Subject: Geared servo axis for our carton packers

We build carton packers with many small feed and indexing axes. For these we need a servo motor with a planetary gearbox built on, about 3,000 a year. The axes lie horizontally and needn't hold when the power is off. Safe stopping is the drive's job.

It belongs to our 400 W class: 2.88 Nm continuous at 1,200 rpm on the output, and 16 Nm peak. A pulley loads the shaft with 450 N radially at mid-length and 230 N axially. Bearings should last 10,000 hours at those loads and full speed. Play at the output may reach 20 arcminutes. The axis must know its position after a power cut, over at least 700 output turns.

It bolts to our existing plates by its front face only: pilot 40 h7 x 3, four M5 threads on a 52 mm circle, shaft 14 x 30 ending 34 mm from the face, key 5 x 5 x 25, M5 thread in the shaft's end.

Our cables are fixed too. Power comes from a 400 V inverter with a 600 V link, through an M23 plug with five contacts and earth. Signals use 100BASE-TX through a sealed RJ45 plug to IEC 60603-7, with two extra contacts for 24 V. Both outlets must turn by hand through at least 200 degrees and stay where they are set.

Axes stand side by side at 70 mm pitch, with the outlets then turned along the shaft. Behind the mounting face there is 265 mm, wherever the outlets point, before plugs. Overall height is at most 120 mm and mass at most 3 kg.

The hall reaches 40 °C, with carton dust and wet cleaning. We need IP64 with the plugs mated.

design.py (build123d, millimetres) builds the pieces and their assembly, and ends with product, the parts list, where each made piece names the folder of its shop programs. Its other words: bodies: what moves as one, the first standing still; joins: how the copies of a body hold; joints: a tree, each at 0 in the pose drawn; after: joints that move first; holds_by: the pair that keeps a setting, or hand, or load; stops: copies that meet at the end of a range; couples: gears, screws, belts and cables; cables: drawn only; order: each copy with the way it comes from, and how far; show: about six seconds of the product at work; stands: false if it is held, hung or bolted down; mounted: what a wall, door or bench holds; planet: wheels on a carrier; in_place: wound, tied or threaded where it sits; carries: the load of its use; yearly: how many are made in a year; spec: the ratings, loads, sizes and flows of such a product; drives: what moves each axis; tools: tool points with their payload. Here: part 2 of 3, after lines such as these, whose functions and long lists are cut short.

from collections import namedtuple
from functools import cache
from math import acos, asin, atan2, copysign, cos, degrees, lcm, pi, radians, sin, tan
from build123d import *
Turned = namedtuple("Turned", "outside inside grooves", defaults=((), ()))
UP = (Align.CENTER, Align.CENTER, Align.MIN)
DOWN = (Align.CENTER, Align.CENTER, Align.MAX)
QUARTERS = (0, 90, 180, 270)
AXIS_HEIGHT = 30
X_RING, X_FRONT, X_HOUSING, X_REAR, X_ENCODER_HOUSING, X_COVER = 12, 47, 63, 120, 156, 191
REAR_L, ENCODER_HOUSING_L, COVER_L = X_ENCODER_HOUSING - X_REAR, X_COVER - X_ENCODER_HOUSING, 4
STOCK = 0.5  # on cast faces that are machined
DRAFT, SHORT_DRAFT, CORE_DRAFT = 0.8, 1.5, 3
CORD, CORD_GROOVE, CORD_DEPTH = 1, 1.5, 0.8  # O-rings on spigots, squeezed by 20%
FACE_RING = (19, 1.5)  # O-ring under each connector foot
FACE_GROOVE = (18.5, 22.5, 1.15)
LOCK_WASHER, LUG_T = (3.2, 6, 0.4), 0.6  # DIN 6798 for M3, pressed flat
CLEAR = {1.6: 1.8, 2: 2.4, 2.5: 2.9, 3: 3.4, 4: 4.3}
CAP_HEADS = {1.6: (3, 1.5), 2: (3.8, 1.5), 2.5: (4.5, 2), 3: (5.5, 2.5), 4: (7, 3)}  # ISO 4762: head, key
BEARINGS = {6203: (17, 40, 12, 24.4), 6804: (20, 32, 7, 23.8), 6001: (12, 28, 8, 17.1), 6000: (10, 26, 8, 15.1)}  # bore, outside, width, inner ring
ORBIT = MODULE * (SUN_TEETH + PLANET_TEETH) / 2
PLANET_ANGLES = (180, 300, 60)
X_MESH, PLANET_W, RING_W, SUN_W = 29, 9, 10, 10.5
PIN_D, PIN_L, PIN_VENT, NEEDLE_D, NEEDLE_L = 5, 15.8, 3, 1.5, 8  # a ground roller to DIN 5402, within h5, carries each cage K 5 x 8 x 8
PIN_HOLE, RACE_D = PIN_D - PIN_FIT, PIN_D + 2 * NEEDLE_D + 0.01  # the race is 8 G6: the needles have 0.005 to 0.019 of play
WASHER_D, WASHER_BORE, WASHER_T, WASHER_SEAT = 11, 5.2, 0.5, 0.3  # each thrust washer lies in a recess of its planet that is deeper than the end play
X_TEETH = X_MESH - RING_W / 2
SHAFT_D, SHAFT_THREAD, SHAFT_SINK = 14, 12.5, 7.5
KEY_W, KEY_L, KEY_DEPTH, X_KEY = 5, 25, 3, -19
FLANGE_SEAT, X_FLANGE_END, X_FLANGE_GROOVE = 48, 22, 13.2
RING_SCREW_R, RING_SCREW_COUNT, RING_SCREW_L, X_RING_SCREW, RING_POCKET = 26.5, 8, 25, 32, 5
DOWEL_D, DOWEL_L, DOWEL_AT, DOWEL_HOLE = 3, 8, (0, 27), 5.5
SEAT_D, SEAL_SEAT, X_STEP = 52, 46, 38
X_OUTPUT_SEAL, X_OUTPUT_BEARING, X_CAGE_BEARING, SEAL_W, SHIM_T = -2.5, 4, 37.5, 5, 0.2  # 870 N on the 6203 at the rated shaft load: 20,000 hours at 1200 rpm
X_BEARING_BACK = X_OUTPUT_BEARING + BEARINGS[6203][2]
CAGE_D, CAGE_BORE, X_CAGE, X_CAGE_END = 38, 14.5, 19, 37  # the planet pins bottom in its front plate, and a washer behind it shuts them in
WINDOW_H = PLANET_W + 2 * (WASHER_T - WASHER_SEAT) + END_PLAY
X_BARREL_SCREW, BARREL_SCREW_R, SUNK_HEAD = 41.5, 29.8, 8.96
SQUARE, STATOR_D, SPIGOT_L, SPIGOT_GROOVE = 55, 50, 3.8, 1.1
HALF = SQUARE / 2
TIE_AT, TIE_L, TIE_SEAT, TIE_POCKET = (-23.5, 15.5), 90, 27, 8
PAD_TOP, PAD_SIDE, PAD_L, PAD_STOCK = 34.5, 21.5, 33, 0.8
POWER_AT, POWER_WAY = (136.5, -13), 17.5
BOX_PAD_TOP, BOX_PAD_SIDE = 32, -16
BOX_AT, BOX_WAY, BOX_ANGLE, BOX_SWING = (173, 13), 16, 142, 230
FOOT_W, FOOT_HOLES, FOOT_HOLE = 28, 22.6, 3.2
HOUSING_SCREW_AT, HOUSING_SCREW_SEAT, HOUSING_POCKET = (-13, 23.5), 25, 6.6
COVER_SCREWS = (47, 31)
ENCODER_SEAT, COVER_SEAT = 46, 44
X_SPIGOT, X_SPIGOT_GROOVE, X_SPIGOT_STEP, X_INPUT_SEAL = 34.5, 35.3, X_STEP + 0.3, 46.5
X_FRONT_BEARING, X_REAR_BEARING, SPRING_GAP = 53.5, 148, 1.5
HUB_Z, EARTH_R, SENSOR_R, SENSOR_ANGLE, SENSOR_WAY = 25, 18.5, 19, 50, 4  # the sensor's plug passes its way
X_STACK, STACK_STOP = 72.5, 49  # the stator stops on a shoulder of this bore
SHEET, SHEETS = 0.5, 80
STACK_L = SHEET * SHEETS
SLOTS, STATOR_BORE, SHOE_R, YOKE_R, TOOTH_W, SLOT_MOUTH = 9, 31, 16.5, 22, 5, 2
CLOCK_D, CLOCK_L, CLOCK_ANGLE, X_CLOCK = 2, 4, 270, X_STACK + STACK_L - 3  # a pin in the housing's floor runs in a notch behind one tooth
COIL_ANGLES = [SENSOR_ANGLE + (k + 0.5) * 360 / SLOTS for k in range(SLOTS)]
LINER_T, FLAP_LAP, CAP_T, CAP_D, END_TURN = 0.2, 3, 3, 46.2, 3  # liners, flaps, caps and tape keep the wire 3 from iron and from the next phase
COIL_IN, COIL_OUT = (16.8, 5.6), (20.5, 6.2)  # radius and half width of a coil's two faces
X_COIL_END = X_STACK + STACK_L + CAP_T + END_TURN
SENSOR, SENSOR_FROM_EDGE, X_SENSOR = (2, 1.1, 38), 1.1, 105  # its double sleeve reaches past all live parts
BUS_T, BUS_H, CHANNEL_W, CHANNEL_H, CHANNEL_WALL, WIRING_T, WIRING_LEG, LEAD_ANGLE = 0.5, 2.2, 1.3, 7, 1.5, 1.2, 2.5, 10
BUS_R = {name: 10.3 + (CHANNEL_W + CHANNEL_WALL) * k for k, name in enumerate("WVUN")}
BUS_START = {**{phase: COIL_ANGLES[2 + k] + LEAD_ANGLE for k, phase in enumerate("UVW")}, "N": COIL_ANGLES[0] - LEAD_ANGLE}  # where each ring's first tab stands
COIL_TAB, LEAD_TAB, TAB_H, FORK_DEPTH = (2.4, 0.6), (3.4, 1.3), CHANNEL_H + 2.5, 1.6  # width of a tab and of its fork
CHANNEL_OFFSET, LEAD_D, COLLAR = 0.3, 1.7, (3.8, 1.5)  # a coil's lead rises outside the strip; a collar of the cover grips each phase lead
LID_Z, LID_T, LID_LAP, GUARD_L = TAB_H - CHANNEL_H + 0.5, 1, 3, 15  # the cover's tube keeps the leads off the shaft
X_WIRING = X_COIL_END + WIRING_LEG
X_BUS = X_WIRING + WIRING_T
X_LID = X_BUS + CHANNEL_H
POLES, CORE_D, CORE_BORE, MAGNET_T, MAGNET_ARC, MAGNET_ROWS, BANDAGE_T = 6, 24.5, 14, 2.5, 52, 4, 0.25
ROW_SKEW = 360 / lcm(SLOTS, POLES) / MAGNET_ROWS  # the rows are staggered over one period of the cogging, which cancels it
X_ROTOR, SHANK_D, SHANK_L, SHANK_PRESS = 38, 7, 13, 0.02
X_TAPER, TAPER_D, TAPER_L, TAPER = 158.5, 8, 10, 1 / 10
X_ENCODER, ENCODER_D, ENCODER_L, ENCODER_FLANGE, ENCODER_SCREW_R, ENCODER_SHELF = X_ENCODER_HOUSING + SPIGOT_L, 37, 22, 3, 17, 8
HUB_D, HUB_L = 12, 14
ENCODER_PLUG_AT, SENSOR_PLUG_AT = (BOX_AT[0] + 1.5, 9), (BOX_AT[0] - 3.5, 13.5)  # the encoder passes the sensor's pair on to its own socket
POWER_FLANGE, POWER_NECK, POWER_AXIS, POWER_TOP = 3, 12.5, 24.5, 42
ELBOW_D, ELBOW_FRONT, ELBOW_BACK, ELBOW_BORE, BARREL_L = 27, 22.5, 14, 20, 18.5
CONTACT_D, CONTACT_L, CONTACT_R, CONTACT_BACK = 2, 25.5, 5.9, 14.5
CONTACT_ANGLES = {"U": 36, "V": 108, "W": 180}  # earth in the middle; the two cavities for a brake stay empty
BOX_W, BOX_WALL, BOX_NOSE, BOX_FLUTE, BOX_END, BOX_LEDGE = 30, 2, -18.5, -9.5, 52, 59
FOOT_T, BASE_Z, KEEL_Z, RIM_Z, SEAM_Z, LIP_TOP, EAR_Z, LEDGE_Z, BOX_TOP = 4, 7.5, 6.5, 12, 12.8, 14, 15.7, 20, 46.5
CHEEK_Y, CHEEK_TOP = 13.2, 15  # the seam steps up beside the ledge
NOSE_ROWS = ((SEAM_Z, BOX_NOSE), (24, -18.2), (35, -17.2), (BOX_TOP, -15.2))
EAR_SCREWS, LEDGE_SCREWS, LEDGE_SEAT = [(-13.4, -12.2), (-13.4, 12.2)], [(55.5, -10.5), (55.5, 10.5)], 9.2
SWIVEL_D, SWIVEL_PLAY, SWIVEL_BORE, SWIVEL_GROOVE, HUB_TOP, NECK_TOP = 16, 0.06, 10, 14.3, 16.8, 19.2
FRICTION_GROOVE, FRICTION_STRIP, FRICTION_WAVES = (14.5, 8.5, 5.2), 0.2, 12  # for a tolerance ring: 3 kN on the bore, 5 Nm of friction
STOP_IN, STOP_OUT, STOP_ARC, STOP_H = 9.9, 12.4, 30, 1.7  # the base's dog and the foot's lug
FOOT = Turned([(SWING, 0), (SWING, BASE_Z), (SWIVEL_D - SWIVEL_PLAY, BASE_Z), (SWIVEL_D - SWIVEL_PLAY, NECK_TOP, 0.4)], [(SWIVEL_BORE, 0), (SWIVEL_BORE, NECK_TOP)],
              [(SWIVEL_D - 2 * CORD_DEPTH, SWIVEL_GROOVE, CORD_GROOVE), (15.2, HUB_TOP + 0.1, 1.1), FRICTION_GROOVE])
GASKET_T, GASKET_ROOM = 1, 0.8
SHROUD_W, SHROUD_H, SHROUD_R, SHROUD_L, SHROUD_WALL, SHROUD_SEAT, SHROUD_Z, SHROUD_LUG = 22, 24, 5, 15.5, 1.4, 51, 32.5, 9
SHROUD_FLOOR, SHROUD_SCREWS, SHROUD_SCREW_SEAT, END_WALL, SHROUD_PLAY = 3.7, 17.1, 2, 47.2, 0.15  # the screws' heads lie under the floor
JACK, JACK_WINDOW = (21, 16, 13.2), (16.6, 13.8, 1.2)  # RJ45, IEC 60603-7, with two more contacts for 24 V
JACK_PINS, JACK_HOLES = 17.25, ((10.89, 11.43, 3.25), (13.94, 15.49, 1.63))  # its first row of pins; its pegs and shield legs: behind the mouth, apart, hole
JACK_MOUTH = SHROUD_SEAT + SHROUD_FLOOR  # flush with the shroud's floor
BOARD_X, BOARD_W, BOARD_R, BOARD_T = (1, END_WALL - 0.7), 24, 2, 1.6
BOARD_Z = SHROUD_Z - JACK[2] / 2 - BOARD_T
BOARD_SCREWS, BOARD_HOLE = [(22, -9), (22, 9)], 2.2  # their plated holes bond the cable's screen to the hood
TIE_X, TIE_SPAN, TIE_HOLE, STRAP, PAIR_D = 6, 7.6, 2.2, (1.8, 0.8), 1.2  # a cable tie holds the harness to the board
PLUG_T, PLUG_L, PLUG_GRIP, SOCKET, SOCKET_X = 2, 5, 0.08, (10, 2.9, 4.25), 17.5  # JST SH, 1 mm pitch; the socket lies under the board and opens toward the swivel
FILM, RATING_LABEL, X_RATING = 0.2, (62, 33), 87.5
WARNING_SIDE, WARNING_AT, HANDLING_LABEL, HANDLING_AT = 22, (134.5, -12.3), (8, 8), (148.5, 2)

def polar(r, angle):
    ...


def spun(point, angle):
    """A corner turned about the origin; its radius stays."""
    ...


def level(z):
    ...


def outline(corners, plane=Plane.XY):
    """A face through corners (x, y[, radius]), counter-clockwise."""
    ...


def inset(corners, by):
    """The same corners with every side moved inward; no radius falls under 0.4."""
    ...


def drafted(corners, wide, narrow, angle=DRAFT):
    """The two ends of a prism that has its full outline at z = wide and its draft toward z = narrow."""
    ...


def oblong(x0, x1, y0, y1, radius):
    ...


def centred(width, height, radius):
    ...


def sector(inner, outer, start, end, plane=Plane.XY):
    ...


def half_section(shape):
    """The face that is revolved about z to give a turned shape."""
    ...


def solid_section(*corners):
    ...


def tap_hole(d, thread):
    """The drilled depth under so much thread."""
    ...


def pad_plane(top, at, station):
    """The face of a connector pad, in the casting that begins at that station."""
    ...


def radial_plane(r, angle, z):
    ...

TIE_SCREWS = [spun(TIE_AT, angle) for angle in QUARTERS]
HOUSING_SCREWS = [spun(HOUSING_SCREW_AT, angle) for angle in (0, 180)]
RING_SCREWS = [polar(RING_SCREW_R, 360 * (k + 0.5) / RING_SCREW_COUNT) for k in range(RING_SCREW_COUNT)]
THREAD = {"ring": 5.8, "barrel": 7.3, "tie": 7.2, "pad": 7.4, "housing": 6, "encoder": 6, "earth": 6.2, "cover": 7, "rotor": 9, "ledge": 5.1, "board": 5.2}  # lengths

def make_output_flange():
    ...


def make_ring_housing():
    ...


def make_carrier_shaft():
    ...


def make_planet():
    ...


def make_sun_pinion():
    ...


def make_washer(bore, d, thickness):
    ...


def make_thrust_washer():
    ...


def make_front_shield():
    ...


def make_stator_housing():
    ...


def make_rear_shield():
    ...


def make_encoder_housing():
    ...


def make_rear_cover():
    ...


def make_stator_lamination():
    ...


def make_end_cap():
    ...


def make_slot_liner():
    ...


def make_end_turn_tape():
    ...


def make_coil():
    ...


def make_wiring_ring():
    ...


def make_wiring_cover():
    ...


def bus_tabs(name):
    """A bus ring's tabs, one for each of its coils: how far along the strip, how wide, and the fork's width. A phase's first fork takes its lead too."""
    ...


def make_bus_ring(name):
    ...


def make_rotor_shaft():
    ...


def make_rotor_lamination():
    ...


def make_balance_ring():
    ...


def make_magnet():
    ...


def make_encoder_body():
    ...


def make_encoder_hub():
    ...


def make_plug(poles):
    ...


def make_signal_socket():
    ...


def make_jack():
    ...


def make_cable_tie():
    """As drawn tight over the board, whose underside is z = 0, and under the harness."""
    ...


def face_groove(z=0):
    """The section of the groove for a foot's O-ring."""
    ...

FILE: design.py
def make_connector_flange():
    with BuildPart() as part:
        extrude(outline(centred(FOOT_W, FOOT_W, 2.7)), POWER_NECK - 2)
        for angle in QUARTERS:  # scooped for the screws
            scoop = [spun(corner, angle) for corner in oblong(5.5, 25, 5.5, 25, 9)]
            foot = [spun(corner, angle) for corner in oblong(8.2, 25, 8.2, 25, 3.1)]
            loft([outline(foot, level(POWER_FLANGE)), outline(scoop, level(POWER_NECK - 2))], ruled=True, mode=Mode.SUBTRACT)
        revolve(solid_section((40, 0), (40, POWER_FLANGE + 1), (33.5, 7), (26.5, POWER_NECK - 2)), Axis.Z, mode=Mode.INTERSECT)  # arches its four cheeks
        Cylinder(11.8, POWER_NECK, align=UP)
        extrude(sector(11, 13.4, 241, 251, level(POWER_FLANGE + 3.5)), POWER_NECK - POWER_FLANGE - 3.7)  # the lug that ends the elbow's swing
        revolve(solid_section((16, 0), (16, 5), (21, 5), (21, 7.2), (19, 7.2), (19, POWER_NECK)), Axis.Z, mode=Mode.SUBTRACT)
        revolve(face_groove(), Axis.Z, mode=Mode.SUBTRACT)
        with GridLocations(FOOT_HOLES, FOOT_HOLES, 2, 2):
            Hole(FOOT_HOLE / 2)
    return part.part


def make_connector_elbow():
    side, mouth = ELBOW_D / 2 - 0.6, Plane((-ELBOW_FRONT, 0, POWER_AXIS), z_dir=(1, 0, 0))
    with BuildPart() as part:
        roofs = [[(-side, POWER_AXIS), (side, POWER_AXIS), (side, 30, 8), (wide, 37, 4), (5, top, 2), (-5, top, 2), (-wide, 37, 4), (-side, 30, 8)] for wide, top in ((8, POWER_TOP - 2.5), (10.5, POWER_TOP))]
        loft([outline(roof, Plane.YZ.offset(x)) for roof, x in zip(roofs, (1 - ELBOW_FRONT, ELBOW_BACK))], ruled=True)
        extrude(outline([(0, -side), (ELBOW_BACK, -side), (ELBOW_BACK, side), (0, side)], level(17)), POWER_AXIS - 17)
        plan = [(-30, -14), (7, -14, 2), (ELBOW_BACK, -6, 3), (ELBOW_BACK, 6, 3), (7, 14, 2), (-30, 14)]
        extrude(outline(plan), POWER_TOP, mode=Mode.INTERSECT)
        extrude(outline([(-30, 0), (ELBOW_BACK, 0), (ELBOW_BACK, POWER_TOP + 0.5, 4), (-30, POWER_TOP + 0.5)], Plane.XZ), 20, both=True, mode=Mode.INTERSECT)
        with Locations(mouth):
            Cylinder(ELBOW_D / 2, ELBOW_FRONT, align=UP)
        with Locations((0, 0, POWER_AXIS)):
            Sphere(ELBOW_D / 2, rotation=(0, 90, 0))
        revolve(solid_section((20.9, 5.05), (20.9, 7.15), (18.9, 7.15), (18.9, POWER_NECK + 0.05), (25, POWER_NECK + 0.05, 0.5), (25, POWER_AXIS)), Axis.Z)
        with Locations(mouth):
            Cylinder(ELBOW_BORE / 2, ELBOW_FRONT + 8.5, align=UP, mode=Mode.SUBTRACT)
        Cylinder(8, POWER_AXIS, align=UP, mode=Mode.SUBTRACT)
        for hand in (1, -1):
            for front, back, z in ((10.9, 11.8, 32.6), (9.2, 10.7, 35.2)):  # two ribs along each shoulder
                start, end = Vector(3 - ELBOW_FRONT, hand * front, z), Vector(6, hand * back, z)
                with Locations(Plane(start, z_dir=end - start)):
                    Cylinder(0.7, (end - start).length, align=UP)
            with BuildSketch(Plane.XZ.offset(hand * (side - 0.7))):  # the seam of its lid
                with BuildLine():
                    curve = ThreePointArc((-7, 17.5), (2, 23), (7.5, 30))
                    Line(curve @ 1, (ELBOW_BACK, 30))
                    offset(amount=0.15)
                make_face()
            extrude(amount=2 * hand, mode=Mode.SUBTRACT)
        with BuildSketch(level(POWER_TOP - 2.6)), Locations((5.5 - ELBOW_FRONT, 0)):  # the arrow that the plug is lined up with
            RegularPolygon(2, 3, rotation=180)
        extrude(amount=2, mode=Mode.SUBTRACT)
        with BuildSketch(level(POWER_TOP - 1.2)), Locations((8.5, 0)):  # the sunk screw of its lid
            Circle(2.9)
            Circle(2.4, mode=Mode.SUBTRACT)
            RegularPolygon(1.1, 6)
        extrude(amount=2, mode=Mode.SUBTRACT)
    return part.part


def make_connector_barrel():
    with BuildPart() as part:  # M23 x 1, with the flats of the quick lock
        crests = [corner for k in range(7) for corner in ((22, 4.5 + k), (23, 4.9 + k), (23, 5.1 + k))]
        revolve(half_section(Turned([(26, 0), (26, 3, 0.6), (22, 3), *crests, (22, 11.5), (21.5, 12), (21.5, BARREL_L, 0.3)], [(ELBOW_BORE, 0), (ELBOW_BORE, BARREL_L)])), Axis.Z)
        with Locations(level(3.5)), PolarLocations(11.9, 3, 10):
            Box(2, 8, 9, align=UP, mode=Mode.SUBTRACT)
    return part.part


def make_connector_insert():
    with BuildPart() as part:
        revolve(half_section(Turned([(ELBOW_BORE, -6), (ELBOW_BORE, BARREL_L - 0.3)], [(0, -6), (0, 6), (18.2, 6), (18.2, BARREL_L - 0.3)])), Axis.Z)
        with Locations(level(6)), PolarLocations(8.8, 1, 36):  # coding rib
            Box(1.6, 2, 10, align=UP)
        Hole(CONTACT_D / 2)
        with PolarLocations(CONTACT_R, 5):
            Hole(CONTACT_D / 2)
    return part.part


def make_connector_pin():
    with BuildPart() as part:
        Cylinder(CONTACT_D / 2, CONTACT_L, align=UP)
        fillet(part.edges().sort_by(Axis.Z)[-1], 0.9)
    return part.part


# ---- Interface box


@cache
def box_foot_casting():
    top = BASE_Z - 2 + STOP_H
    with BuildPart() as part:
        loft(drafted(centred(FOOT_W, FOOT_W, 2.7), 0, top, SHORT_DRAFT), ruled=True)
        revolve(solid_section((40, 0), (40, FOOT_T), (34, FOOT_T + 1), (27.2, top)), Axis.Z, mode=Mode.INTERSECT)  # four arched cheeks stand round the swivel's stop
        revolve(solid_section((2 * STOP_OUT + 0.5, BASE_Z - 2), (2 * STOP_OUT + 0.7, top)), Axis.Z, mode=Mode.SUBTRACT)
        for angle in QUARTERS:
            loft(drafted([spun(corner, angle) for corner in oblong(7.2, 25, 7.2, 25, 1)], top, FOOT_T, CORE_DRAFT), ruled=True, mode=Mode.SUBTRACT)
        revolve(solid_section((26, FOOT_T), (25.9, BASE_Z - 2), (19, BASE_Z - 2), (18.8, BASE_Z + STOCK), (SWIVEL_D + 1, BASE_Z + STOCK), (SWIVEL_D + 0.6, NECK_TOP)), Axis.Z)
        extrude(sector(9, STOP_OUT + 0.5, BOX_ANGLE - 180 + STOP_ARC / 2, BOX_ANGLE + 180 - BOX_SWING - STOP_ARC / 2, level(BASE_Z - 2)), STOP_H)  # the lug that stops the swivel
        revolve(solid_section((16, 0), (15.4, 4), (SWIVEL_BORE - 0.4, 6), (SWIVEL_BORE - 1.2, NECK_TOP)), Axis.Z, mode=Mode.SUBTRACT)
        revolve(face_groove(), Axis.Z, mode=Mode.SUBTRACT)
    return part.part


def make_box_foot():
    with BuildPart() as part:
        add(box_foot_casting())
        revolve(half_section(FOOT), Axis.Z, mode=Mode.INTERSECT)
        with GridLocations(FOOT_HOLES, FOOT_HOLES, 2, 2):
            Hole(FOOT_HOLE / 2)
    return part.part


def hood_plan(nose=BOX_NOSE, end=BOX_END):
    """The hood's wall from above, with the two flutes beside its nose."""
    near = [(nose, -8.4, 2.8), (BOX_FLUTE, -9.6, 2.5), (BOX_FLUTE, -BOX_W / 2, 1.5), (end, -BOX_W / 2, 2)]
    return near + [(x, -y, r) for x, y, r in near[::-1]]


BOX_PLAN = oblong(BOX_NOSE - 0.3, BOX_LEDGE, -BOX_W / 2 - 0.3, BOX_W / 2 + 0.3, 3)
ROOM_END = END_WALL + BOX_WALL


def beside_ledge(hand, start, inner, outer):
    """The plan of what lies on one side of the ledge."""
    return oblong(start, BOX_LEDGE + 4, *sorted((hand * inner, hand * outer)), 0.5)


@cache
def box_base_casting():
    floor = BASE_Z + BOX_WALL
    with BuildPart() as part:
        for hand in (1, -1):
            loft(drafted(beside_ledge(hand, BOX_END + 0.6, CHEEK_Y + 0.2, BOX_W), SEAM_Z, CHEEK_TOP - 0.1, CORE_DRAFT), ruled=True)
        loft(drafted(BOX_PLAN, RIM_Z, CHEEK_TOP, CORE_DRAFT), ruled=True, mode=Mode.INTERSECT)
        loft(drafted(BOX_PLAN, RIM_Z, BASE_Z, CORE_DRAFT), ruled=True)
        loft(drafted(BOX_PLAN, RIM_Z, SEAM_Z, CORE_DRAFT), ruled=True)
        loft(drafted(oblong(21, BOX_LEDGE - 0.4, -BOX_W / 2 + 0.1, BOX_W / 2 - 0.1, 2.6), BASE_Z, KEEL_Z, CORE_DRAFT), ruled=True)
        extrude(outline(inset(hood_plan(), -0.6), level(RIM_Z)), GASKET_ROOM, mode=Mode.SUBTRACT)
        lip = BOX_W / 2 - BOX_WALL - 0.2  # locates the hood and its gasket
        loft(drafted(oblong(BOX_FLUTE + BOX_WALL + 0.2, END_WALL - 0.2, -lip, lip, 2.5), RIM_Z, LIP_TOP, CORE_DRAFT), ruled=True)
        loft(drafted(oblong(10.5, END_WALL - 1.4, 1.2 - lip, lip - 1.2, 1.5), LIP_TOP, floor, CORE_DRAFT), ruled=True, mode=Mode.SUBTRACT)
        revolve(solid_section((22.2, floor), (21.6, HUB_TOP)), Axis.Z)
        revolve(solid_section((SWIVEL_D - 0.95, BASE_Z), (SWIVEL_D - 0.4, HUB_TOP)), Axis.Z, mode=Mode.SUBTRACT)
        extrude(sector(STOP_IN, STOP_OUT, 180 - STOP_ARC / 2, 180 + STOP_ARC / 2, level(BASE_Z)), STOP_H, dir=(0, 0, -1))  # the dog that stops the swivel
        for hand in (1, -1):  # the corners are notched for the ledge screws' heads
            loft(drafted(beside_ledge(hand, BOX_END + 0.6, 7.6, BOX_W), KEEL_Z, LEDGE_SEAT, CORE_DRAFT), ruled=True, mode=Mode.SUBTRACT)
    return part.part


def make_box_base():
    with BuildPart() as part:
        add(box_base_casting())
        with Locations(Plane((0, 0, BASE_Z), z_dir=(0, 0, -1))):
            CounterSinkHole(SWIVEL_D / 2, SWIVEL_D / 2 + 0.5, depth=HUB_TOP - BASE_Z, counter_sink_angle=90)
        with Locations(*EAR_SCREWS):
            Hole(2.5 / 2)
        with Locations(*LEDGE_SCREWS):
            Hole(CLEAR[2.5] / 2)
    return part.part


def seam_step(hand):
    """The hood's rebate for one cheek of the base."""
    return drafted(beside_ledge(hand, BOX_END + 0.4, CHEEK_Y, BOX_W), SEAM_Z, CHEEK_TOP, CORE_DRAFT)


@cache
def box_hood_casting():
    lean = lambda z: (z - SEAM_Z) * tan(radians(DRAFT))
    with BuildPart() as room:
        rows = [*NOSE_ROWS[:-1], (BOX_TOP - BOX_WALL, NOSE_ROWS[-1][1] - 0.4)]
        loft([outline(inset(hood_plan(nose, ROOM_END), BOX_WALL + 1.3 * lean(z)), level(z)) for z, nose in rows])
        for x, y in BOARD_SCREWS:  # a post for the board on each side wall
            loft(drafted(oblong(x - 2.8, x + 2.8, *sorted((y - copysign(2.8, y), copysign(BOX_W, y))), 2.7), BOX_TOP, BOARD_Z + BOARD_T, 1.3), ruled=True, mode=Mode.SUBTRACT)
    with BuildPart() as part:
        loft([outline(inset(hood_plan(nose), lean(z)), level(z)) for z, nose in NOSE_ROWS])
        fillet(part.faces().sort_by(Axis.Z)[-1].edges(), 0.9)
        loft(drafted(BOX_PLAN, SEAM_Z, EAR_Z, CORE_DRAFT), ruled=True)
        loft(drafted(oblong(BOX_END - 3, BOX_LEDGE - 0.4, -BOX_W / 2 + 0.4, BOX_W / 2 - 0.4, 2.6), EAR_Z, LEDGE_Z, CORE_DRAFT), ruled=True)
        add(room.part, mode=Mode.SUBTRACT)
        for hand in (1, -1):
            loft(seam_step(hand), ruled=True, mode=Mode.SUBTRACT)
        loft(drafted(oblong(BOX_END + 0.8, BOX_LEDGE - 2, -7, 7, 1), SEAM_Z, LEDGE_Z - BOX_WALL, CORE_DRAFT), ruled=True, mode=Mode.SUBTRACT)  # cores the ledge
        loft(drafted(oblong(3, 39, -5.5, 5.5, 0.8), BOX_TOP, BOX_TOP - 0.4, 10), ruled=True, mode=Mode.SUBTRACT)  # the sunk name field
    return part.part


SHROUD_PLANE = Plane((SHROUD_SEAT, 0, SHROUD_Z), (0, 1, 0), (1, 0, 0))
SHROUD_PLAN = centred(SHROUD_W, SHROUD_H, SHROUD_R)


def make_box_hood():
    with BuildPart() as part:
        add(box_hood_casting())
        extrude(outline(inset(SHROUD_PLAN, -SHROUD_PLAY), SHROUD_PLANE), 2, mode=Mode.SUBTRACT)
        extrude(outline(centred(*JACK_WINDOW), SHROUD_PLANE), -6, mode=Mode.SUBTRACT)
        with Locations(SHROUD_PLANE), GridLocations(0, SHROUD_SCREWS, 1, 2):
            Hole(1.6 / 2, 6)
        with Locations(*[(*at, BOARD_Z + BOARD_T) for at in BOARD_SCREWS]):
            Hole(2 / 2, tap_hole(2, THREAD["board"]))
        with Locations(*[(*at, EAR_Z) for at in EAR_SCREWS]):
            Hole(CLEAR[2.5] / 2, EAR_Z - SEAM_Z)
        with Locations(*[(*at, SEAM_Z) for at in LEDGE_SCREWS]):
            Hole(2.5 / 2, tap_hole(2.5, THREAD["ledge"]))
    return part.part


@cache
def socket_shroud_casting():
    with BuildPart() as part:
        loft(drafted(SHROUD_PLAN, SHROUD_LUG, 0, 1), ruled=True)
        loft(drafted(SHROUD_PLAN, SHROUD_LUG, SHROUD_L, 1.2), ruled=True)
        loft([outline(centred(SHROUD_W + proud, wide, 0.6), level(SHROUD_LUG + z)) for proud, wide, z in ((2.4, 4, 0), (2.2, 3.9, 1.5), (0.2, 3.7, 4))], ruled=True)  # lugs for the plug's clip
        loft(drafted(inset(SHROUD_PLAN, SHROUD_WALL), SHROUD_L, SHROUD_FLOOR, SHORT_DRAFT), ruled=True, mode=Mode.SUBTRACT)
        loft(drafted(inset(SHROUD_PLAN, 0.9), 0, GASKET_ROOM, CORE_DRAFT), ruled=True, mode=Mode.SUBTRACT)
        loft(drafted(centred(*JACK_WINDOW), SHROUD_FLOOR, GASKET_ROOM, SHORT_DRAFT), ruled=True, mode=Mode.SUBTRACT)
        loft(drafted(centred(3.6, SHROUD_SCREWS + 3.4, 1.7), SHROUD_FLOOR, SHROUD_SCREW_SEAT, CORE_DRAFT), ruled=True, mode=Mode.SUBTRACT)  # sinks both screws' heads
    return part.part


def make_socket_shroud():
    with BuildPart() as part:
        add(socket_shroud_casting())
        with GridLocations(0, SHROUD_SCREWS, 1, 2):
            Hole(CLEAR[1.6] / 2)
    return part.part


def make_hood_gasket():
    with BuildPart() as part:
        extrude(outline(inset(hood_plan(end=ROOM_END), 0.1)), GASKET_T)
        extrude(outline(inset(hood_plan(end=ROOM_END), BOX_WALL)), GASKET_T, mode=Mode.SUBTRACT)
    return part.part


def make_shroud_gasket():
    with BuildPart() as part:
        extrude(outline(inset(SHROUD_PLAN, 1.3)), GASKET_T)
        extrude(outline(centred(*JACK_WINDOW)), GASKET_T, mode=Mode.SUBTRACT)
        with GridLocations(0, SHROUD_SCREWS, 1, 2):
            Hole(CLEAR[1.6] / 2)
    return part.part


BOARD_PLAN = oblong(*BOARD_X, -BOARD_W / 2, BOARD_W / 2, BOARD_R)


def make_interface_board():
    with BuildPart() as part:
        extrude(outline(BOARD_PLAN), BOARD_T)
        with Locations(*BOARD_SCREWS):
            Hole(BOARD_HOLE / 2)
        with Locations((TIE_X, 0)), GridLocations(0, TIE_SPAN, 1, 2):
            Hole(TIE_HOLE / 2)
        for behind, apart, d in JACK_HOLES:
            with Locations((JACK_MOUTH - behind, 0)), GridLocations(0, apart, 1, 2):
                Hole(d / 2)
    return part.part


LABELS = {"rating": centred(*RATING_LABEL, 1.5), "handling": centred(*HANDLING_LABEL, 0.8),
          "warning": [(*polar(WARNING_SIDE / 2 / cos(radians(30)), angle), 0.8) for angle in (90, 210, 330)]}


def make_label(kind):
    with BuildPart() as part:
        extrude(outline(LABELS[kind]), FILM)
    return part.part


# ---- Standard parts


@cache
def make_cap_screw(d, length):
    head, key = CAP_HEADS[d]
    with BuildPart() as part:
        revolve(solid_section((d, -length, 0.12 * d), (d, 0), (head, 0), (head, d, 0.1 * d)), Axis.Z)
        with BuildSketch(level(d)):
            RegularPolygon(key / 2, 6, major_radius=False)
        extrude(amount=-0.55 * d, mode=Mode.SUBTRACT)
    return part.part


def make_barrel_screw():
    with BuildPart() as part:
        revolve(solid_section((4, -10, 0.4), (4, (4 - SUNK_HEAD) / 2), (SUNK_HEAD, 0)), Axis.Z)
        with BuildSketch():
            RegularPolygon(2.5 / 2, 6, major_radius=False)
        extrude(amount=-1.8, mode=Mode.SUBTRACT)
    return part.part


def make_inner_ring(number):
    bore, _, width, ring = BEARINGS[number]
    with BuildPart() as part:
        revolve(half_section(Turned([(ring, 0), (ring, width)], [(bore, 0, 0.3), (bore, width, 0.3)])), Axis.Z)
    return part.part


def make_outer_ring(number):
    bore, d, width, ring = BEARINGS[number]
    land = d - 0.8 * (ring - bore)
    with BuildPart() as part:  # with the two seals that close it
        revolve(half_section(Turned([(d, 0, 0.3), (d, width, 0.3)], [(land, 0), (land, 0.3), (ring + 0.1, 0.3), (ring + 0.1, width - 0.3), (land, width - 0.3), (land, width)])), Axis.Z)
    return part.part


def make_shaft_seal(shaft, d):
    heel = shaft + 0.42 * (d - shaft)
    with BuildPart() as part:  # its closed face on z = 0, its lip drawn into the shaft
        revolve(outline([(diameter / 2, z) for diameter, z in (
            (heel, 0), (d - 4.2, 0), (d - 3.8, 0.4), (d - 3, 0.4), (d - 2.6, 0), (d - 0.8, 0), (d, 0.4),
            (d, SEAL_W), (d - 2, SEAL_W), (d - 2, 1.2), (heel + 0.8, 1.2), (shaft + 2.6, 3), (shaft + 2.6, 4.6), (shaft + 1, 4.6), (shaft - 0.3, 3.8), (shaft + 0.8, 2.4), (heel - 0.6, 0.8))], Plane.XZ), Axis.Z)
    return part.part


def make_retaining_ring(groove, width, thickness):
    """DIN 471 on a shaft, or with a negative width DIN 472 in a bore, as it sits in its groove."""
    r = groove / 2
    eye = r + 0.85 * width
    gap = degrees(asin((0.8 * abs(width) + 0.8) / eye))
    with BuildPart() as part:
        extrude(sector(min(r, r + width), max(r, r + width), gap, 360 - gap), thickness)
        with Locations(polar(eye, gap), polar(eye, -gap)):
            Cylinder(0.7 * abs(width), thickness, align=UP)
            Hole(0.33 * abs(width))
    return part.part


def make_wave_spring(bore, d, strip, gap):
    """Three waves with a split, drawn 0.1 into what it presses on each side."""
    sections = []
    for angle in range(35, 386, 10):
        z = gap / 2 + (gap + 0.2 - strip) / 2 * cos(radians(3 * angle))
        sections.append(outline([(-strip / 2, -(d - bore) / 4), (strip / 2, -(d - bore) / 4), (strip / 2, (d - bore) / 4), (-strip / 2, (d - bore) / 4)],
                                Plane((*polar((d + bore) / 4, angle), z), (0, 0, 1), (*polar(1, angle + 90), 0))))
    with BuildPart() as part:
        loft(sections)
    return part.part


@cache
def make_o_ring(bore, cord):
    with BuildPart() as part:
        Torus((bore + cord) / 2, cord / 2)
    return part.part


def make_tolerance_ring():
    """A split, corrugated strip that lies on its groove's floor, drawn 0.1 into the bore that it presses on."""
    low, high = FRICTION_GROOVE[0] / 2, SWIVEL_D / 2 + 0.1 - FRICTION_STRIP
    angles = [360 * k / (4 * FRICTION_WAVES) for k in range(1, 4 * FRICTION_WAVES)]
    with BuildPart() as part:
        with BuildSketch():
            with BuildLine():
                inner, outer = (Spline(*[polar(r + (high - low) * (1 - cos(radians(FRICTION_WAVES * angle))) / 2, angle) for angle in angles]) for r in (low, low + FRICTION_STRIP))
                Line(inner @ 0, outer @ 0)
                Line(inner @ 1, outer @ 1)
            make_face()
        extrude(amount=FRICTION_GROOVE[2] - 0.2)
    return part.part


def make_pin(d, length):
    with BuildPart() as part:
        revolve(solid_section((d, 0, 0.1 * d), (d, length, 0.1 * d)), Axis.Z)
    return part.part


def make_key():
    with BuildPart() as part:
        with BuildSketch():
            SlotOverall(KEY_L, KEY_W)
        extrude(amount=KEY_W)
        chamfer(part.edges().filter_by(Plane.XY), 0.25)
    return part.part


def make_cable_bush():
    shank, barb = SWIVEL_BORE - 0.05, 5.7 - NECK_TOP
    with BuildPart() as part:  # four fingers whose barbs catch under the neck
        revolve(half_section(Turned([(shank - 0.5, barb - 1.6), (shank + 0.9, barb), (shank, barb), (shank, 0), (13, 0), (13, 0.5)], [(8, barb - 1.6, 0.3), (8, 0.5, 0.4)])), Axis.Z)
        with Locations(level(-6)), PolarLocations(SWIVEL_BORE / 2, 4):
            Box(3, 1, NECK_TOP, align=DOWN, mode=Mode.SUBTRACT)
        Box(SWIVEL_D, 0.4, 2 * NECK_TOP, align=(Align.MIN, Align.CENTER, Align.CENTER), mode=Mode.SUBTRACT)  # slit, to go round the harness once its plug is through
    return part.part


def make_earth_lug():
    with BuildPart() as part:
        Cylinder(2.8, LUG_T, align=UP)
        with Locations((4, 0)):
            Box(4, 2.6, LUG_T, align=UP)
        with Locations((6.5, 0)):
            Box(4, 2.6, 2.4, align=UP)
        Hole(3.2 / 2)
    return part.part


def make_temperature_sensor():
    with BuildPart() as part:
        Box(*SENSOR, align=(Align.CENTER, Align.MIN, Align.MIN))
    return part.part


# ---- Places


def axial(x, at=(0, 0), turn=0):
    """On a line parallel to the shaft, with z toward the rear."""
    return Plane((x, at[0], AXIS_HEIGHT + at[1]), (0, 1, 0), (1, 0, 0)).location * Rot(0, 0, turn)


def point(x, at=(0, 0)):
    return [x, at[0], AXIS_HEIGHT + at[1]]


def on_side(at):
    """On the rear shield's near side, which leans by its draft."""
    return Pos(at[0], -HALF + (at[0] - X_REAR + STOCK) * tan(radians(DRAFT)), AXIS_HEIGHT + at[1]) * Rot(0, 0, DRAFT) * Rot(90, 0, 0)


def bus_place(name):
    return axial(X_BUS, turn=BUS_START[name] - degrees(bus_tabs(name)[0][0] / BUS_R[name]))


def on_shelf(at):
    """In one of the encoder's sockets."""
    return axial(0) * pad_plane(ENCODER_SHELF - 3, at, 0).location * Rot(0, 0, 90)


FLIP = Rot(180, 0, 0)
FOOT_CORNERS = [spun((FOOT_HOLES / 2, FOOT_HOLES / 2), angle) for angle in QUARTERS]
COVER_CORNERS = [(a * COVER_SCREWS[0] / 2, b * COVER_SCREWS[1] / 2) for a, b in ((1, 1), (-1, 1), (-1, -1), (1, -1))]
POWER_Z, BOX_Z = AXIS_HEIGHT + PAD_TOP, AXIS_HEIGHT + BOX_PAD_TOP
ON_POWER_PAD, ON_BOX_PAD = Pos(*POWER_AT, POWER_Z), Pos(*BOX_AT, BOX_Z)
IN_BOX = ON_BOX_PAD * Rot(0, 0, BOX_ANGLE)
IN_MOUTH = ON_POWER_PAD * Plane((-ELBOW_FRONT, 0, POWER_AXIS), (0, -1, 0), (-1, 0, 0)).location
IN_SHROUD = IN_BOX * SHROUD_PLANE.location
CONTACTS = {**{phase: polar(CONTACT_R, angle) for phase, angle in CONTACT_ANGLES.items()}, "PE": (0, 0)}
X_MIDDLE = X_STACK + STACK_L / 2
X_LUG, LUG_ANGLE = X_REAR + HUB_Z, -60
ON_FLAP = axial(X_SENSOR, turn=COIL_ANGLES[-1]) * Pos(*COIL_OUT) * Rot(0, 0, degrees(atan2(COIL_OUT[1] - COIL_IN[1], COIL_OUT[0] - COIL_IN[0]))) * Pos(-SENSOR_FROM_EDGE, LINER_T)
UNDER_BOARD = IN_BOX * Plane((SOCKET_X, 0, BOARD_Z - SOCKET[1] / 2), (0, 1, 0), (-1, 0, 0)).location
X_WASHERS = (X_MESH - WINDOW_H / 2, X_MESH + WINDOW_H / 2 - WASHER_T)
SEAL_OFFSET = SPIGOT_GROOVE + CORD_GROOVE / 2

if __name__ == "__main__":
    planet, planet_pin, thrust_washer, barrel_screw = make_planet(), make_pin(PIN_D, PIN_L), make_thrust_washer(), make_barrel_screw()
    needle_cage, lock_washer = make_washer(RACE_D - 2 * NEEDLE_D, RACE_D, NEEDLE_L), make_washer(*LOCK_WASHER)
    stator_lamination, rotor_lamination, magnet = make_stator_lamination(), make_rotor_lamination(), make_magnet()

    end_cap, slot_liner, coil, tape = make_end_cap(), make_slot_liner(), make_coil(), make_end_turn_tape()
    connector_pin, signal_plug = make_connector_pin(), make_plug(8)
    assembly = Compound(children=[
        axial(0) * make_output_flange(),  # Output flange-1
        axial(X_RING) * make_ring_housing(),  # Ring housing-1
        axial(X_FLANGE_GROOVE + CORD_GROOVE / 2) * make_o_ring(FLANGE_SEAT - 2 * CORD, CORD),  # Flange O-ring-1
        axial(X_RING - DOWEL_L / 2, DOWEL_AT) * make_pin(DOWEL_D, DOWEL_L),  # Ring dowel-1
        *[axial(X_RING_SCREW, at) * make_cap_screw(2.5, RING_SCREW_L) for at in RING_SCREWS],  # Ring screw
        axial(0) * make_carrier_shaft(),  # Carrier shaft-1
        axial(0) * radial_plane(SHAFT_D / 2 - KEY_DEPTH, PLANET_ANGLES[0], X_KEY).location * make_key(),  # Key-1
        axial(X_OUTPUT_SEAL) * make_shaft_seal(17, 35),  # Output seal-1
        axial(X_OUTPUT_BEARING) * make_outer_ring(6203),  # Output bearing outer-1
        axial(X_OUTPUT_BEARING) * make_inner_ring(6203),  # Output bearing inner-1
        axial(X_BEARING_BACK) * make_retaining_ring(42.5, -3.9, 1.75),  # Flange circlip-1
        axial(X_OUTPUT_BEARING - SHIM_T) * make_washer(17.1, 24, SHIM_T),  # Shim-1
        axial(X_OUTPUT_BEARING - SHIM_T - 1) * make_retaining_ring(16.2, 2.3, 1),  # Output circlip-1
        axial(X_CAGE_END) * make_washer(20.1, 28, X_CAGE_BEARING - X_CAGE_END),  # Pin washer-1
        axial(X_CAGE_BEARING) * make_outer_ring(6804),  # Carrier bearing outer-1
        axial(X_CAGE_BEARING) * make_inner_ring(6804),  # Carrier bearing inner-1
        *[axial(X_MESH - PLANET_W / 2, polar(ORBIT, angle), angle) * planet for angle in PLANET_ANGLES],  # Planet
        *[axial(X_MESH - NEEDLE_L / 2, polar(ORBIT, angle)) * needle_cage for angle in PLANET_ANGLES],  # Needle cage
        *[axial(X_CAGE_END - PIN_L, polar(ORBIT, angle)) * planet_pin for angle in PLANET_ANGLES],  # Planet pin
        *[axial(x, polar(ORBIT, angle)) * thrust_washer for angle in PLANET_ANGLES for x in X_WASHERS],  # Thrust washer
        axial(X_TEETH) * make_sun_pinion(),  # Sun pinion-1
        *[axial(0) * radial_plane(BARREL_SCREW_R, angle, X_BARREL_SCREW).location * barrel_screw for angle in QUARTERS],  # Barrel screw
        axial(X_SPIGOT_GROOVE + CORD_GROOVE / 2) * make_o_ring(SEAL_SEAT - 2 * CORD, CORD),  # Gearbox O-ring-1
        axial(X_FRONT) * make_front_shield(),  # Front shield-1
        axial(X_INPUT_SEAL + SEAL_W) * FLIP * make_shaft_seal(12, 22),  # Input seal-1
        axial(X_FRONT_BEARING - SPRING_GAP) * make_wave_spring(24, 28, 0.4, SPRING_GAP),  # Bearing wave spring-1
        axial(X_FRONT_BEARING) * make_outer_ring(6001),  # Front bearing outer-1
        axial(X_FRONT_BEARING) * make_inner_ring(6001),  # Front bearing inner-1
        axial(X_HOUSING) * make_stator_housing(),  # Stator housing-1
        axial(0) * radial_plane(HALF - CLOCK_L, CLOCK_ANGLE, X_CLOCK).location * make_pin(CLOCK_D, CLOCK_L),  # Stator pin-1
        *[axial(x) * make_o_ring(STATOR_D - 2 * CORD, CORD) for x in (X_HOUSING + SEAL_OFFSET, X_REAR - SEAL_OFFSET)],  # Housing O-ring
        *[axial(X_STACK + k * SHEET, turn=CLOCK_ANGLE) * stator_lamination for k in range(SHEETS)],  # Stator lamination
        *[axial(X_MIDDLE, turn=angle) * slot_liner for angle in COIL_ANGLES],  # Slot liner
        axial(X_STACK, turn=COIL_ANGLES[0]) * FLIP * end_cap,  # End cap-1
        axial(X_STACK + STACK_L, turn=COIL_ANGLES[0]) * end_cap,  # End cap-2
        *[axial(X_MIDDLE, turn=angle) * coil for angle in COIL_ANGLES],  # Stator coil
        axial(X_STACK) * FLIP * tape,  # End turn tape-1
        axial(X_STACK + STACK_L) * tape,  # End turn tape-2
        ON_FLAP * make_temperature_sensor(),  # Temperature sensor-1
        axial(X_WIRING) * make_wiring_ring(),  # Wiring ring-1
        bus_place("U") * make_bus_ring("U"),  # Bus ring U-1
        bus_place("V") * make_bus_ring("V"),  # Bus ring V-1
        bus_place("W") * make_bus_ring("W"),  # Bus ring W-1
        bus_place("N") * make_bus_ring("N"),  # Bus ring N-1
        axial(X_LID) * make_wiring_cover(),  # Wiring cover-1
        axial(X_ROTOR) * make_rotor_shaft(),  # Rotor shaft-1
        *[axial(X_STACK + k * SHEET, turn=k * MAGNET_ROWS // SHEETS * ROW_SKEW) * rotor_lamination for k in range(SHEETS)],  # Rotor lamination
        *[axial(X_STACK + row * STACK_L / MAGNET_ROWS, turn=360 * pole / POLES + row * ROW_SKEW) * magnet for row in range(MAGNET_ROWS) for pole in range(POLES)],  # Rotor magnet
        axial(X_STACK) * make_washer(CORE_D + 2 * MAGNET_T, CORE_D + 2 * (MAGNET_T + BANDAGE_T), STACK_L),  # Bandage-1
        axial(X_STACK + STACK_L) * make_balance_ring(),  # Balance ring-1
        axial(X_REAR) * make_rear_shield(),  # Rear shield-1
        axial(X_REAR_BEARING) * make_outer_ring(6000),  # Rear bearing outer-1
        axial(X_REAR_BEARING) * make_inner_ring(6000),  # Rear bearing inner-1
        axial(X_REAR_BEARING - 1.2) * make_retaining_ring(27.2, -2.5, 1.2),  # Shield circlip-1
        axial(X_ENCODER_HOUSING) * make_retaining_ring(9.6, 1.8, 1),  # Rotor circlip-1
        *[axial(X_REAR + TIE_SEAT, at) * make_cap_screw(4, TIE_L) for at in TIE_SCREWS],  # Tie screw
        axial(X_LUG, (-EARTH_R, 0), LUG_ANGLE) * FLIP * make_earth_lug(),  # Earth lug-1
        axial(X_LUG - LUG_T, (-EARTH_R, 0)) * FLIP * lock_washer,  # Lock washer-1
        axial(X_LUG - LUG_T - LOCK_WASHER[2], (-EARTH_R, 0)) * FLIP * make_cap_screw(3, 6),  # Earth screw-1
        axial(X_ENCODER) * make_encoder_body(),  # Encoder body-1
        axial(X_TAPER) * make_encoder_hub(),  # Encoder hub-1
        axial(X_TAPER + HUB_L) * lock_washer,  # Lock washer-2
        axial(X_TAPER + HUB_L + LOCK_WASHER[2]) * make_cap_screw(3, 12),  # Encoder centre screw-1
        *[axial(X_ENCODER + ENCODER_FLANGE, (0, hand * ENCODER_SCREW_R)) * make_cap_screw(3, 8) for hand in (1, -1)],  # Encoder screw
        on_shelf(ENCODER_PLUG_AT) * signal_plug,  # Signal plug-1
        on_shelf(SENSOR_PLUG_AT) * make_plug(2),  # Sensor plug-1
        axial(X_ENCODER_HOUSING + SEAL_OFFSET) * make_o_ring(ENCODER_SEAT - 2 * CORD, CORD),  # Encoder O-ring-1
        axial(X_ENCODER_HOUSING) * make_encoder_housing(),  # Encoder housing-1
        *[axial(X_ENCODER_HOUSING + HOUSING_SCREW_SEAT, at) * make_cap_screw(3, 30) for at in HOUSING_SCREWS],  # Housing screw
        axial(X_COVER - SEAL_OFFSET) * make_o_ring(COVER_SEAT - 2 * CORD, CORD),  # Cover O-ring-1
        axial(X_COVER) * make_rear_cover(),  # Rear cover-1
        *[axial(X_COVER + COVER_L, at) * make_cap_screw(3, 10) for at in COVER_CORNERS],  # Cover screw
        *[pad * Pos(0, 0, FACE_GROOVE[2] / 2) * make_o_ring(*FACE_RING) for pad in (ON_POWER_PAD, ON_BOX_PAD)],  # Pad O-ring
        ON_POWER_PAD * make_connector_flange(),  # Connector flange-1
        ON_POWER_PAD * make_connector_elbow(),  # Connector elbow-1
        IN_MOUTH * make_connector_barrel(),  # Connector barrel-1
        IN_MOUTH * make_connector_insert(),  # Connector insert-1
        *[IN_MOUTH * Pos(-y, z, CONTACT_BACK - ELBOW_FRONT) * connector_pin for y, z in CONTACTS.values()],  # Connector pin
        *[ON_POWER_PAD * Pos(*at, POWER_FLANGE) * make_cap_screw(3, 8) for at in FOOT_CORNERS],  # Connector screw
        ON_BOX_PAD * make_box_foot(),  # Box foot-1
        *[ON_BOX_PAD * Pos(*at, FOOT_T) * make_cap_screw(3, 10) for at in FOOT_CORNERS],  # Foot screw
        ON_BOX_PAD * Pos(0, 0, SWIVEL_GROOVE + CORD_GROOVE / 2) * make_o_ring(SWIVEL_D - 2 * CORD, CORD),  # Swivel O-ring-1
        ON_BOX_PAD * Pos(0, 0, NECK_TOP) * make_cable_bush(),  # Cable bush-1
        IN_BOX * make_box_base(),  # Box base-1
        ON_BOX_PAD * Pos(0, 0, FRICTION_GROOVE[1] + 0.1) * make_tolerance_ring(),  # Swivel tolerance ring-1
        ON_BOX_PAD * Pos(0, 0, HUB_TOP + 0.2) * make_retaining_ring(15.2, 2.2, 1),  # Swivel circlip-1
        IN_BOX * Pos(0, 0, BOARD_Z) * make_interface_board(),  # Interface board-1
        IN_BOX * Pos(JACK_MOUTH, 0, BOARD_Z + BOARD_T) * make_jack(),  # RJ45 jack-1
        UNDER_BOARD * make_signal_socket(),  # Signal socket-1
        UNDER_BOARD * Pos(0, 0, 1) * signal_plug,  # Signal plug-2
        IN_BOX * Pos(TIE_X, 0, BOARD_Z) * make_cable_tie(),  # Cable tie-1
        *[IN_BOX * Pos(*at, BOARD_Z) * FLIP * make_cap_screw(2, 6) for at in BOARD_SCREWS],  # Board screw
        IN_BOX * Pos(0, 0, RIM_Z) * make_hood_gasket(),  # Hood gasket-1
        IN_BOX * make_box_hood(),  # Box hood-1
        *[IN_BOX * Pos(*at, EAR_Z) * make_cap_screw(2.5, 8) for at in EAR_SCREWS],  # Hood screw
        *[IN_BOX * Pos(*at, LEDGE_SEAT) * FLIP * make_cap_screw(2.5, 8) for at in LEDGE_SCREWS],  # Hood screw
        IN_SHROUD * make_shroud_gasket(),  # Shroud gasket-1
        IN_SHROUD * make_socket_shroud(),  # Socket shroud-1
        *[IN_SHROUD * Pos(0, hand * SHROUD_SCREWS / 2, SHROUD_SCREW_SEAT) * make_cap_screw(1.6, 5) for hand in (1, -1)],  # Shroud screw
        Pos(X_RATING, 0, AXIS_HEIGHT + HALF) * make_label("rating"),  # Rating label-1
        on_side(WARNING_AT) * make_label("warning"),  # Warning label-1
        on_side(HANDLING_AT) * make_label("handling"),  # Handling label-1
    ])


# ---- The product


def copies(name, count, first=1):
    return [f"{name}-{k}" for k in range(first, first + count)]


def put(what, way, travel):
    return {"put": [what] if isinstance(what, str) else what, "from": way, "travel": travel}


def outward(angle):
    return [0, *polar(1, angle)]


def made(name, material, finish):
    return {name: {"folder": name.lower().replace(" ", "_"), "material": material, "finish": finish}}


def bought(name, what, material, finish, grams, **more):
    return {name: {"bought": what, "material": material, "finish": finish, "grams": grams, **more}}


def bearing(name, number):
    return {f"{name} {ring}": {"bought": f"BEARING {number}"} for ring in ("outer", "inner")}


def both_rings(name):
    return [f"{name} outer-1", f"{name} inner-1"]


FORE, AFT, ABOVE, BELOW = [-1, 0, 0], [1, 0, 0], [0, 0, 1], [0, 0, -1]
TO_SOCKET = [*polar(1, BOX_ANGLE), 0]
PAINT = "#383e42 paint"  # RAL 7016
CONNECTOR = "M23 rotatable angled power socket, 5 + PE, 630 V 20 A"
ENCODER = "absolute multiturn encoder 37 mm, 15 + 12 bit, 5 V 0.5 W"
STATOR_SHEETS, ROTOR_SHEETS = copies("Stator lamination", SHEETS), copies("Rotor lamination", SHEETS)
MAGNETS, COILS, LINERS = copies("Rotor magnet", POLES * MAGNET_ROWS), copies("Stator coil", SLOTS), copies("Slot liner", SLOTS)
BUS_RINGS = [f"Bus ring {name}-1" for name in BUS_R]
ELBOW = ["Connector elbow-1", "Connector barrel-1", "Connector insert-1", *copies("Connector pin", len(CONTACTS))]
RISERS = {"U": (0, 4.5), "V": (0, -1.2), "W": (-1, -4.6), "PE": (4, 1)}  # where each lead rises in the connector's neck
SERVICE_LOOP = {"U": (18, -8), "V": (16, -13), "W": (14, -16.5), "PE": (16, -12)}  # each lead's radius round the cover's tube, and the y at which it turns up


def in_box(x, y, z):
    return list(IN_BOX.position + Vector(*spun((x, y), BOX_ANGLE), z))


def to_contact(name, x, start):
    """A lead's loop round the cover's tube, which gives the length to crimp it outside and to swivel the elbow, and its way up the neck to its pin."""
    (dx, dy), (y, z), (r, rise) = RISERS[name], CONTACTS[name], SERVICE_LOOP[name]
    x0, y0, pin = POWER_AT[0] + dx, POWER_AT[1] + dy, [POWER_AT[1] + y, POWER_Z + POWER_AXIS + z]
    loop = [["frame", point(x, polar(r, angle)), outward(angle + 90)] for angle in range(start, 451, 30)]
    return [*loop, ["frame", point(min(x, x0 + 3.2), (rise, r + 7)), ABOVE], ["frame", [x0, y0, POWER_Z + 3], ABOVE], ["elbow", [x0, y0, pin[1] - 9], ABOVE],
            ["elbow", [x0 - 9, *pin], FORE], ["elbow", [POWER_AT[0] - CONTACT_BACK, *pin], FORE]]


def phase_lead(phase):
    r, angle, collar, bend = BUS_R[phase], BUS_START[phase], X_LID + LID_Z + LID_T + COLLAR[1], 3 * LEAD_D
    bent = angle + degrees(bend / r)
    return [["frame", point(X_BUS + TAB_H - FORK_DEPTH, polar(r, angle)), AFT], ["frame", point(collar, polar(r, angle)), AFT],
            ["frame", point(collar + bend, polar(r + 0.6, bent)), outward(bent + 82)], *to_contact(phase, collar + bend, 30 * round(bent / 30 + 2))]


def coil_lead(angle, bus):
    r, fork = BUS_R[bus] + CHANNEL_OFFSET + 0.25, X_BUS + TAB_H - FORK_DEPTH + 0.15
    return [["frame", point(X_COIL_END, polar(max(r, COIL_IN[0] + 0.5), angle)), AFT], ["frame", point(X_WIRING - 0.2, polar(r, angle)), AFT],
            ["frame", point(fork - 0.9, polar(r, angle)), AFT], ["frame", point(fork, polar(BUS_R[bus] - BUS_T / 2, angle)), outward(angle + 180)]]


def harness(pair):
    """A twisted pair's way from the encoder round a loop, which gives slack to swivel the box and to lift its hood, then up the swivel and through the tie to the board's plug."""
    lane, x, start = LANES[pair], X_ENCODER + ENCODER_L, ENCODER_PLUG_AT[0] + LANES[pair] - 1.3
    loop = [(start, (ENCODER_PLUG_AT[1], ENCODER_SHELF - 3 + PLUG_L), ABOVE), (start + 4.2, (LOOP_AT + lane, 14.2), AFT), (x + 2.4, (LOOP_AT + lane, 9.6), BELOW),
            (x + 2.4, (lane - 4, -7), BELOW), (x + 3.2, (3, lane - 14), outward(0)), (x + 4.2, (LOOP_AT - lane, -7), ABOVE), (x + 4.2, (LOOP_AT - lane, 11), ABOVE), (x - 1, (LOOP_AT - lane, 16), FORE)]
    return [*[["frame", point(station, at), way] for station, at, way in loop], ["frame", in_box(0, lane, -6), ABOVE], ["box", in_box(0, lane, NECK_TOP), ABOVE],
            ["box", in_box(TIE_X - 1.4, lane, BOARD_Z - PAIR_D / 2), TO_SOCKET], ["box", in_box(TIE_X + 1, lane, BOARD_Z - PAIR_D / 2), TO_SOCKET],
            ["box", in_box(SOCKET_X - 1 - PLUG_L, lane, BOARD_Z - SOCKET[1] / 2), TO_SOCKET]]


def sensor_lead():
    way, plug = polar(SENSOR_R + 0.8, SENSOR_ANGLE), point(SENSOR_PLUG_AT[0], (SENSOR_PLUG_AT[1], ENCODER_SHELF - 3 + PLUG_L))
    return [["frame", list((ON_FLAP * Pos(0, SENSOR[1] / 2, SENSOR[2])).position), AFT], ["frame", point(X_ENCODER_HOUSING - 3, way), AFT],
            ["frame", point(SENSOR_PLUG_AT[0] - 5.5, way), AFT], ["frame", plug, BELOW]]


LOOP_AT, LANES = 9.6, [1.4 * (pair - 1.5) for pair in range(4)]
LUG_END = point(X_LUG - 1.2, tuple(Vector(-EARTH_R, 0) + polar(8.5, LUG_ANGLE)))

product = {
    "name": "Servo gearmotor, 55 mm frame, 5:1 planetary",
    "yearly": 3000,
    "pieces": {
        **made("Output flange", "steel C45", "bright steel"),
        **made("Ring housing", "alloy steel 42CrMo4", PAINT),
        **made("Carrier shaft", "alloy steel 42CrMo4", "bright steel"),
        **made("Planet", "case-hardening steel 16MnCr5", "steel"),
        **made("Sun pinion", "case-hardening steel 16MnCr5", "steel"),
        **made("Thrust washer", "spring steel", "steel"),
        **made("Front shield", "aluminium A380", PAINT),
        **made("Stator housing", "aluminium 6061-T6", PAINT),
        **made("Rear shield", "aluminium A380", PAINT),
        **made("Encoder housing", "aluminium A380", PAINT),
        **made("Rear cover", "aluminium A380", PAINT),
        **made("Stator lamination", "electrical steel M400-50A", "steel"),
        **made("Rotor lamination", "electrical steel M400-50A", "steel"),
        **made("End cap", "PBT-GF30 V0", "black plastic"),
        **made("Wiring ring", "PBT-GF30 V0", "black plastic"),
        **made("Wiring cover", "PBT-GF30 V0", "black plastic"),
        **made("Bus ring U", "copper", "tin"),
        **made("Bus ring V", "copper", "tin"),
        **made("Bus ring W", "copper", "tin"),
        **made("Bus ring N", "copper", "tin"),
        **made("Rotor shaft", "alloy steel 42CrMo4", "steel"),
        **made("Balance ring", "brass C360", "brass"),
        **made("Box foot", "zinc", PAINT),
        **made("Box base", "zinc", PAINT),
        **made("Box hood", "zinc", PAINT),
        **made("Socket shroud", "zinc", "zinc"),
        **made("Hood gasket", "rubber NBR", "black rubber"),
        **made("Shroud gasket", "rubber NBR", "black rubber"),
        **made("Interface board", "FR4", "green plastic"),
        **made("Rating label", "PET", "#d5d6da plastic"),
        **made("Warning label", "PET", "#f0b323 plastic"),
        **made("Handling label", "PET", "#26282a plastic"),
        **bearing("Output bearing", 6203), **bearing("Carrier bearing", 6804), **bearing("Front bearing", 6001), **bearing("Rear bearing", 6000),
        **bought("Key", "parallel key DIN 6885 A 5x5x25", "steel C45", "bright steel", 4.7),
        **bought("Output seal", "radial shaft seal 17x35x5 FKM", "rubber FKM", "#4a3532 rubber", 6),
        **bought("Input seal", "radial shaft seal 12x22x5 FKM", "rubber FKM", "#4a3532 rubber", 2.5),
        **bought("Flange circlip", "circlip DIN 472 40x1.75", "spring steel", "blackened steel", 5.3, flexible=True),
        **bought("Output circlip", "circlip DIN 471 17x1", "spring steel", "blackened steel", 0.9, flexible=True),
        **bought("Shield circlip", "circlip DIN 472 26x1.2", "spring steel", "blackened steel", 1.6, flexible=True),
        **bought("Rotor circlip", "circlip DIN 471 10x1", "spring steel", "blackened steel", 0.4, flexible=True),
        **bought("Swivel circlip", "circlip DIN 471 16x1", "spring steel", "blackened steel", 0.8, flexible=True),
        **bought("Pin washer", "shim washer DIN 988 20x28x0.5", "spring steel", "steel", 1.2),
        **bought("Shim", "shim washer DIN 988 17x24x0.2", "spring steel", "steel", 0.35),
        **bought("Needle cage", "needle roller bearing cage K 5x8x8", "bearing steel 100Cr6", "steel", 0.7),
        **bought("Planet pin", "needle roller DIN 5402 NRB 5x15.8 G2, 0 to -2 um, 60 HRC", "bearing steel 100Cr6", "steel", 2.4),
        **bought("Bearing wave spring", "split wave spring washer 24x28x0.4 that clings in its bore, 2.5 free, 60 N", "spring steel", "steel", 0.5, flexible=True),
        **bought("Swivel tolerance ring", "tolerance ring BN 16x5, a corrugated friction spring, 3000 N radial, slips at 5 Nm", "stainless spring steel 301", "steel", 0.4, flexible=True),
        **bought("Slot liner", "slot liner with phase flaps, aramid paper 0.2", "card", "#e6dcc0 plastic", 0.35),
        **bought("End turn tape", "polyester insulating tape, class F, wound to 0.2", "PET", "#e6dcc0 plastic", 0.4),
        **bought("Stator coil", "enamelled copper winding wire 0.2, class F, 216 turns", "copper", "copper", 6.9),  # only the wire is bought; the maker winds it on the tooth
        **bought("Temperature sensor", "winding temperature sensor Pt1000, double sleeve and double-insulated lead, 4 kV", "PET", "white plastic", 0.2),  # the material is its sleeve's
        **bought("Rotor magnet", "NdFeB arc magnet N38SH 2.5x10, 52 degrees", "NdFeB", "nickel", 2.3),
        **bought("Bandage", "glass fibre bandage tape, two layers", "glass fibre", "#c9c08f plastic", 1.7),
        **bought("Cable bush", "slit nylon snap bush with collar 8x10x15", "PA6", "white plastic", 0.5),
        **bought("Cable tie", "cable tie 1.8 x 70, heat stabilised", "PA6", "black plastic", 0.1, flexible=True),
        **bought("Lock washer", "serrated lock washer DIN 6798 A 3.2", "spring steel", "zinc steel", 0.06),
        **bought("Earth lug", "crimp ring terminal M3, 1 mm2", "copper", "tin", 0.4),
        **bought("Encoder body", ENCODER, "aluminium", "aluminium", 45),
        **bought("Encoder hub", ENCODER, "steel", "steel", 8),
        **bought("Signal plug", "keyed crimp plug, 8 poles, 1 mm pitch", "PA6", "white plastic", 0.1),
        **bought("Sensor plug", "keyed crimp plug, 2 poles, 1 mm pitch", "PA6", "white plastic", 0.04),
        **bought("Signal socket", "side-entry board header JST SM08B-SRSS, 8 poles", "PA6", "white plastic", 0.2),
        **bought("RJ45 jack", "shielded RJ45 jack, 21 long, with 100BASE-TX transformers and two 24 V contacts", "PBT-GF30", "nickel", 6),
        **bought("Connector flange", CONNECTOR, "zinc", PAINT, 24),
        **bought("Connector elbow", CONNECTOR, "zinc", PAINT, 70),
        **bought("Connector barrel", CONNECTOR, "brass", "nickel", 13),
        **bought("Connector insert", CONNECTOR, "PA6-GF30 V0", "#5c1c16 plastic", 6),
        **bought("Connector pin", CONNECTOR, "brass", "gold", 0.6),
        "Ring dowel": {"bought": "ISO2338 3x8"}, "Stator pin": {"bought": "ISO2338 2x4"},
        "Flange O-ring": {"bought": "ORING 46x1"}, "Gearbox O-ring": {"bought": "ORING 44x1"}, "Housing O-ring": {"bought": "ORING 48x1"}, "Encoder O-ring": {"bought": "ORING 44x1"},
        "Cover O-ring": {"bought": "ORING 42x1"}, "Pad O-ring": {"bought": "ORING 19x1.5"}, "Swivel O-ring": {"bought": "ORING 14x1"},
        # Screws without a lock washer carry a locking patch to DIN 267-27, which is not drawn
        "Barrel screw": {"bought": "ISO10642 M4x10", "finish": PAINT}, "Tie screw": {"bought": "ISO4762 M4x90", "finish": PAINT},
        "Housing screw": {"bought": "ISO4762 M3x30", "finish": PAINT}, "Cover screw": {"bought": "ISO4762 M3x10", "finish": PAINT},
        "Connector screw": {"bought": "ISO4762 M3x8", "finish": PAINT}, "Foot screw": {"bought": "ISO4762 M3x10", "finish": PAINT},
        "Hood screw": {"bought": "ISO4762 M2.5x8", "finish": PAINT}, "Shroud screw": {"bought": "ISO4762 M1.6x5"}, "Board screw": {"bought": "ISO4762 M2x6"},
        "Earth screw": {"bought": "ISO4762 M3x6"}, "Encoder screw": {"bought": "ISO4762 M3x8"}, "Encoder centre screw": {"bought": "ISO4762 M3x12"},
        "Ring screw": {"bought": "ISO4762 M2.5x25"},
    },
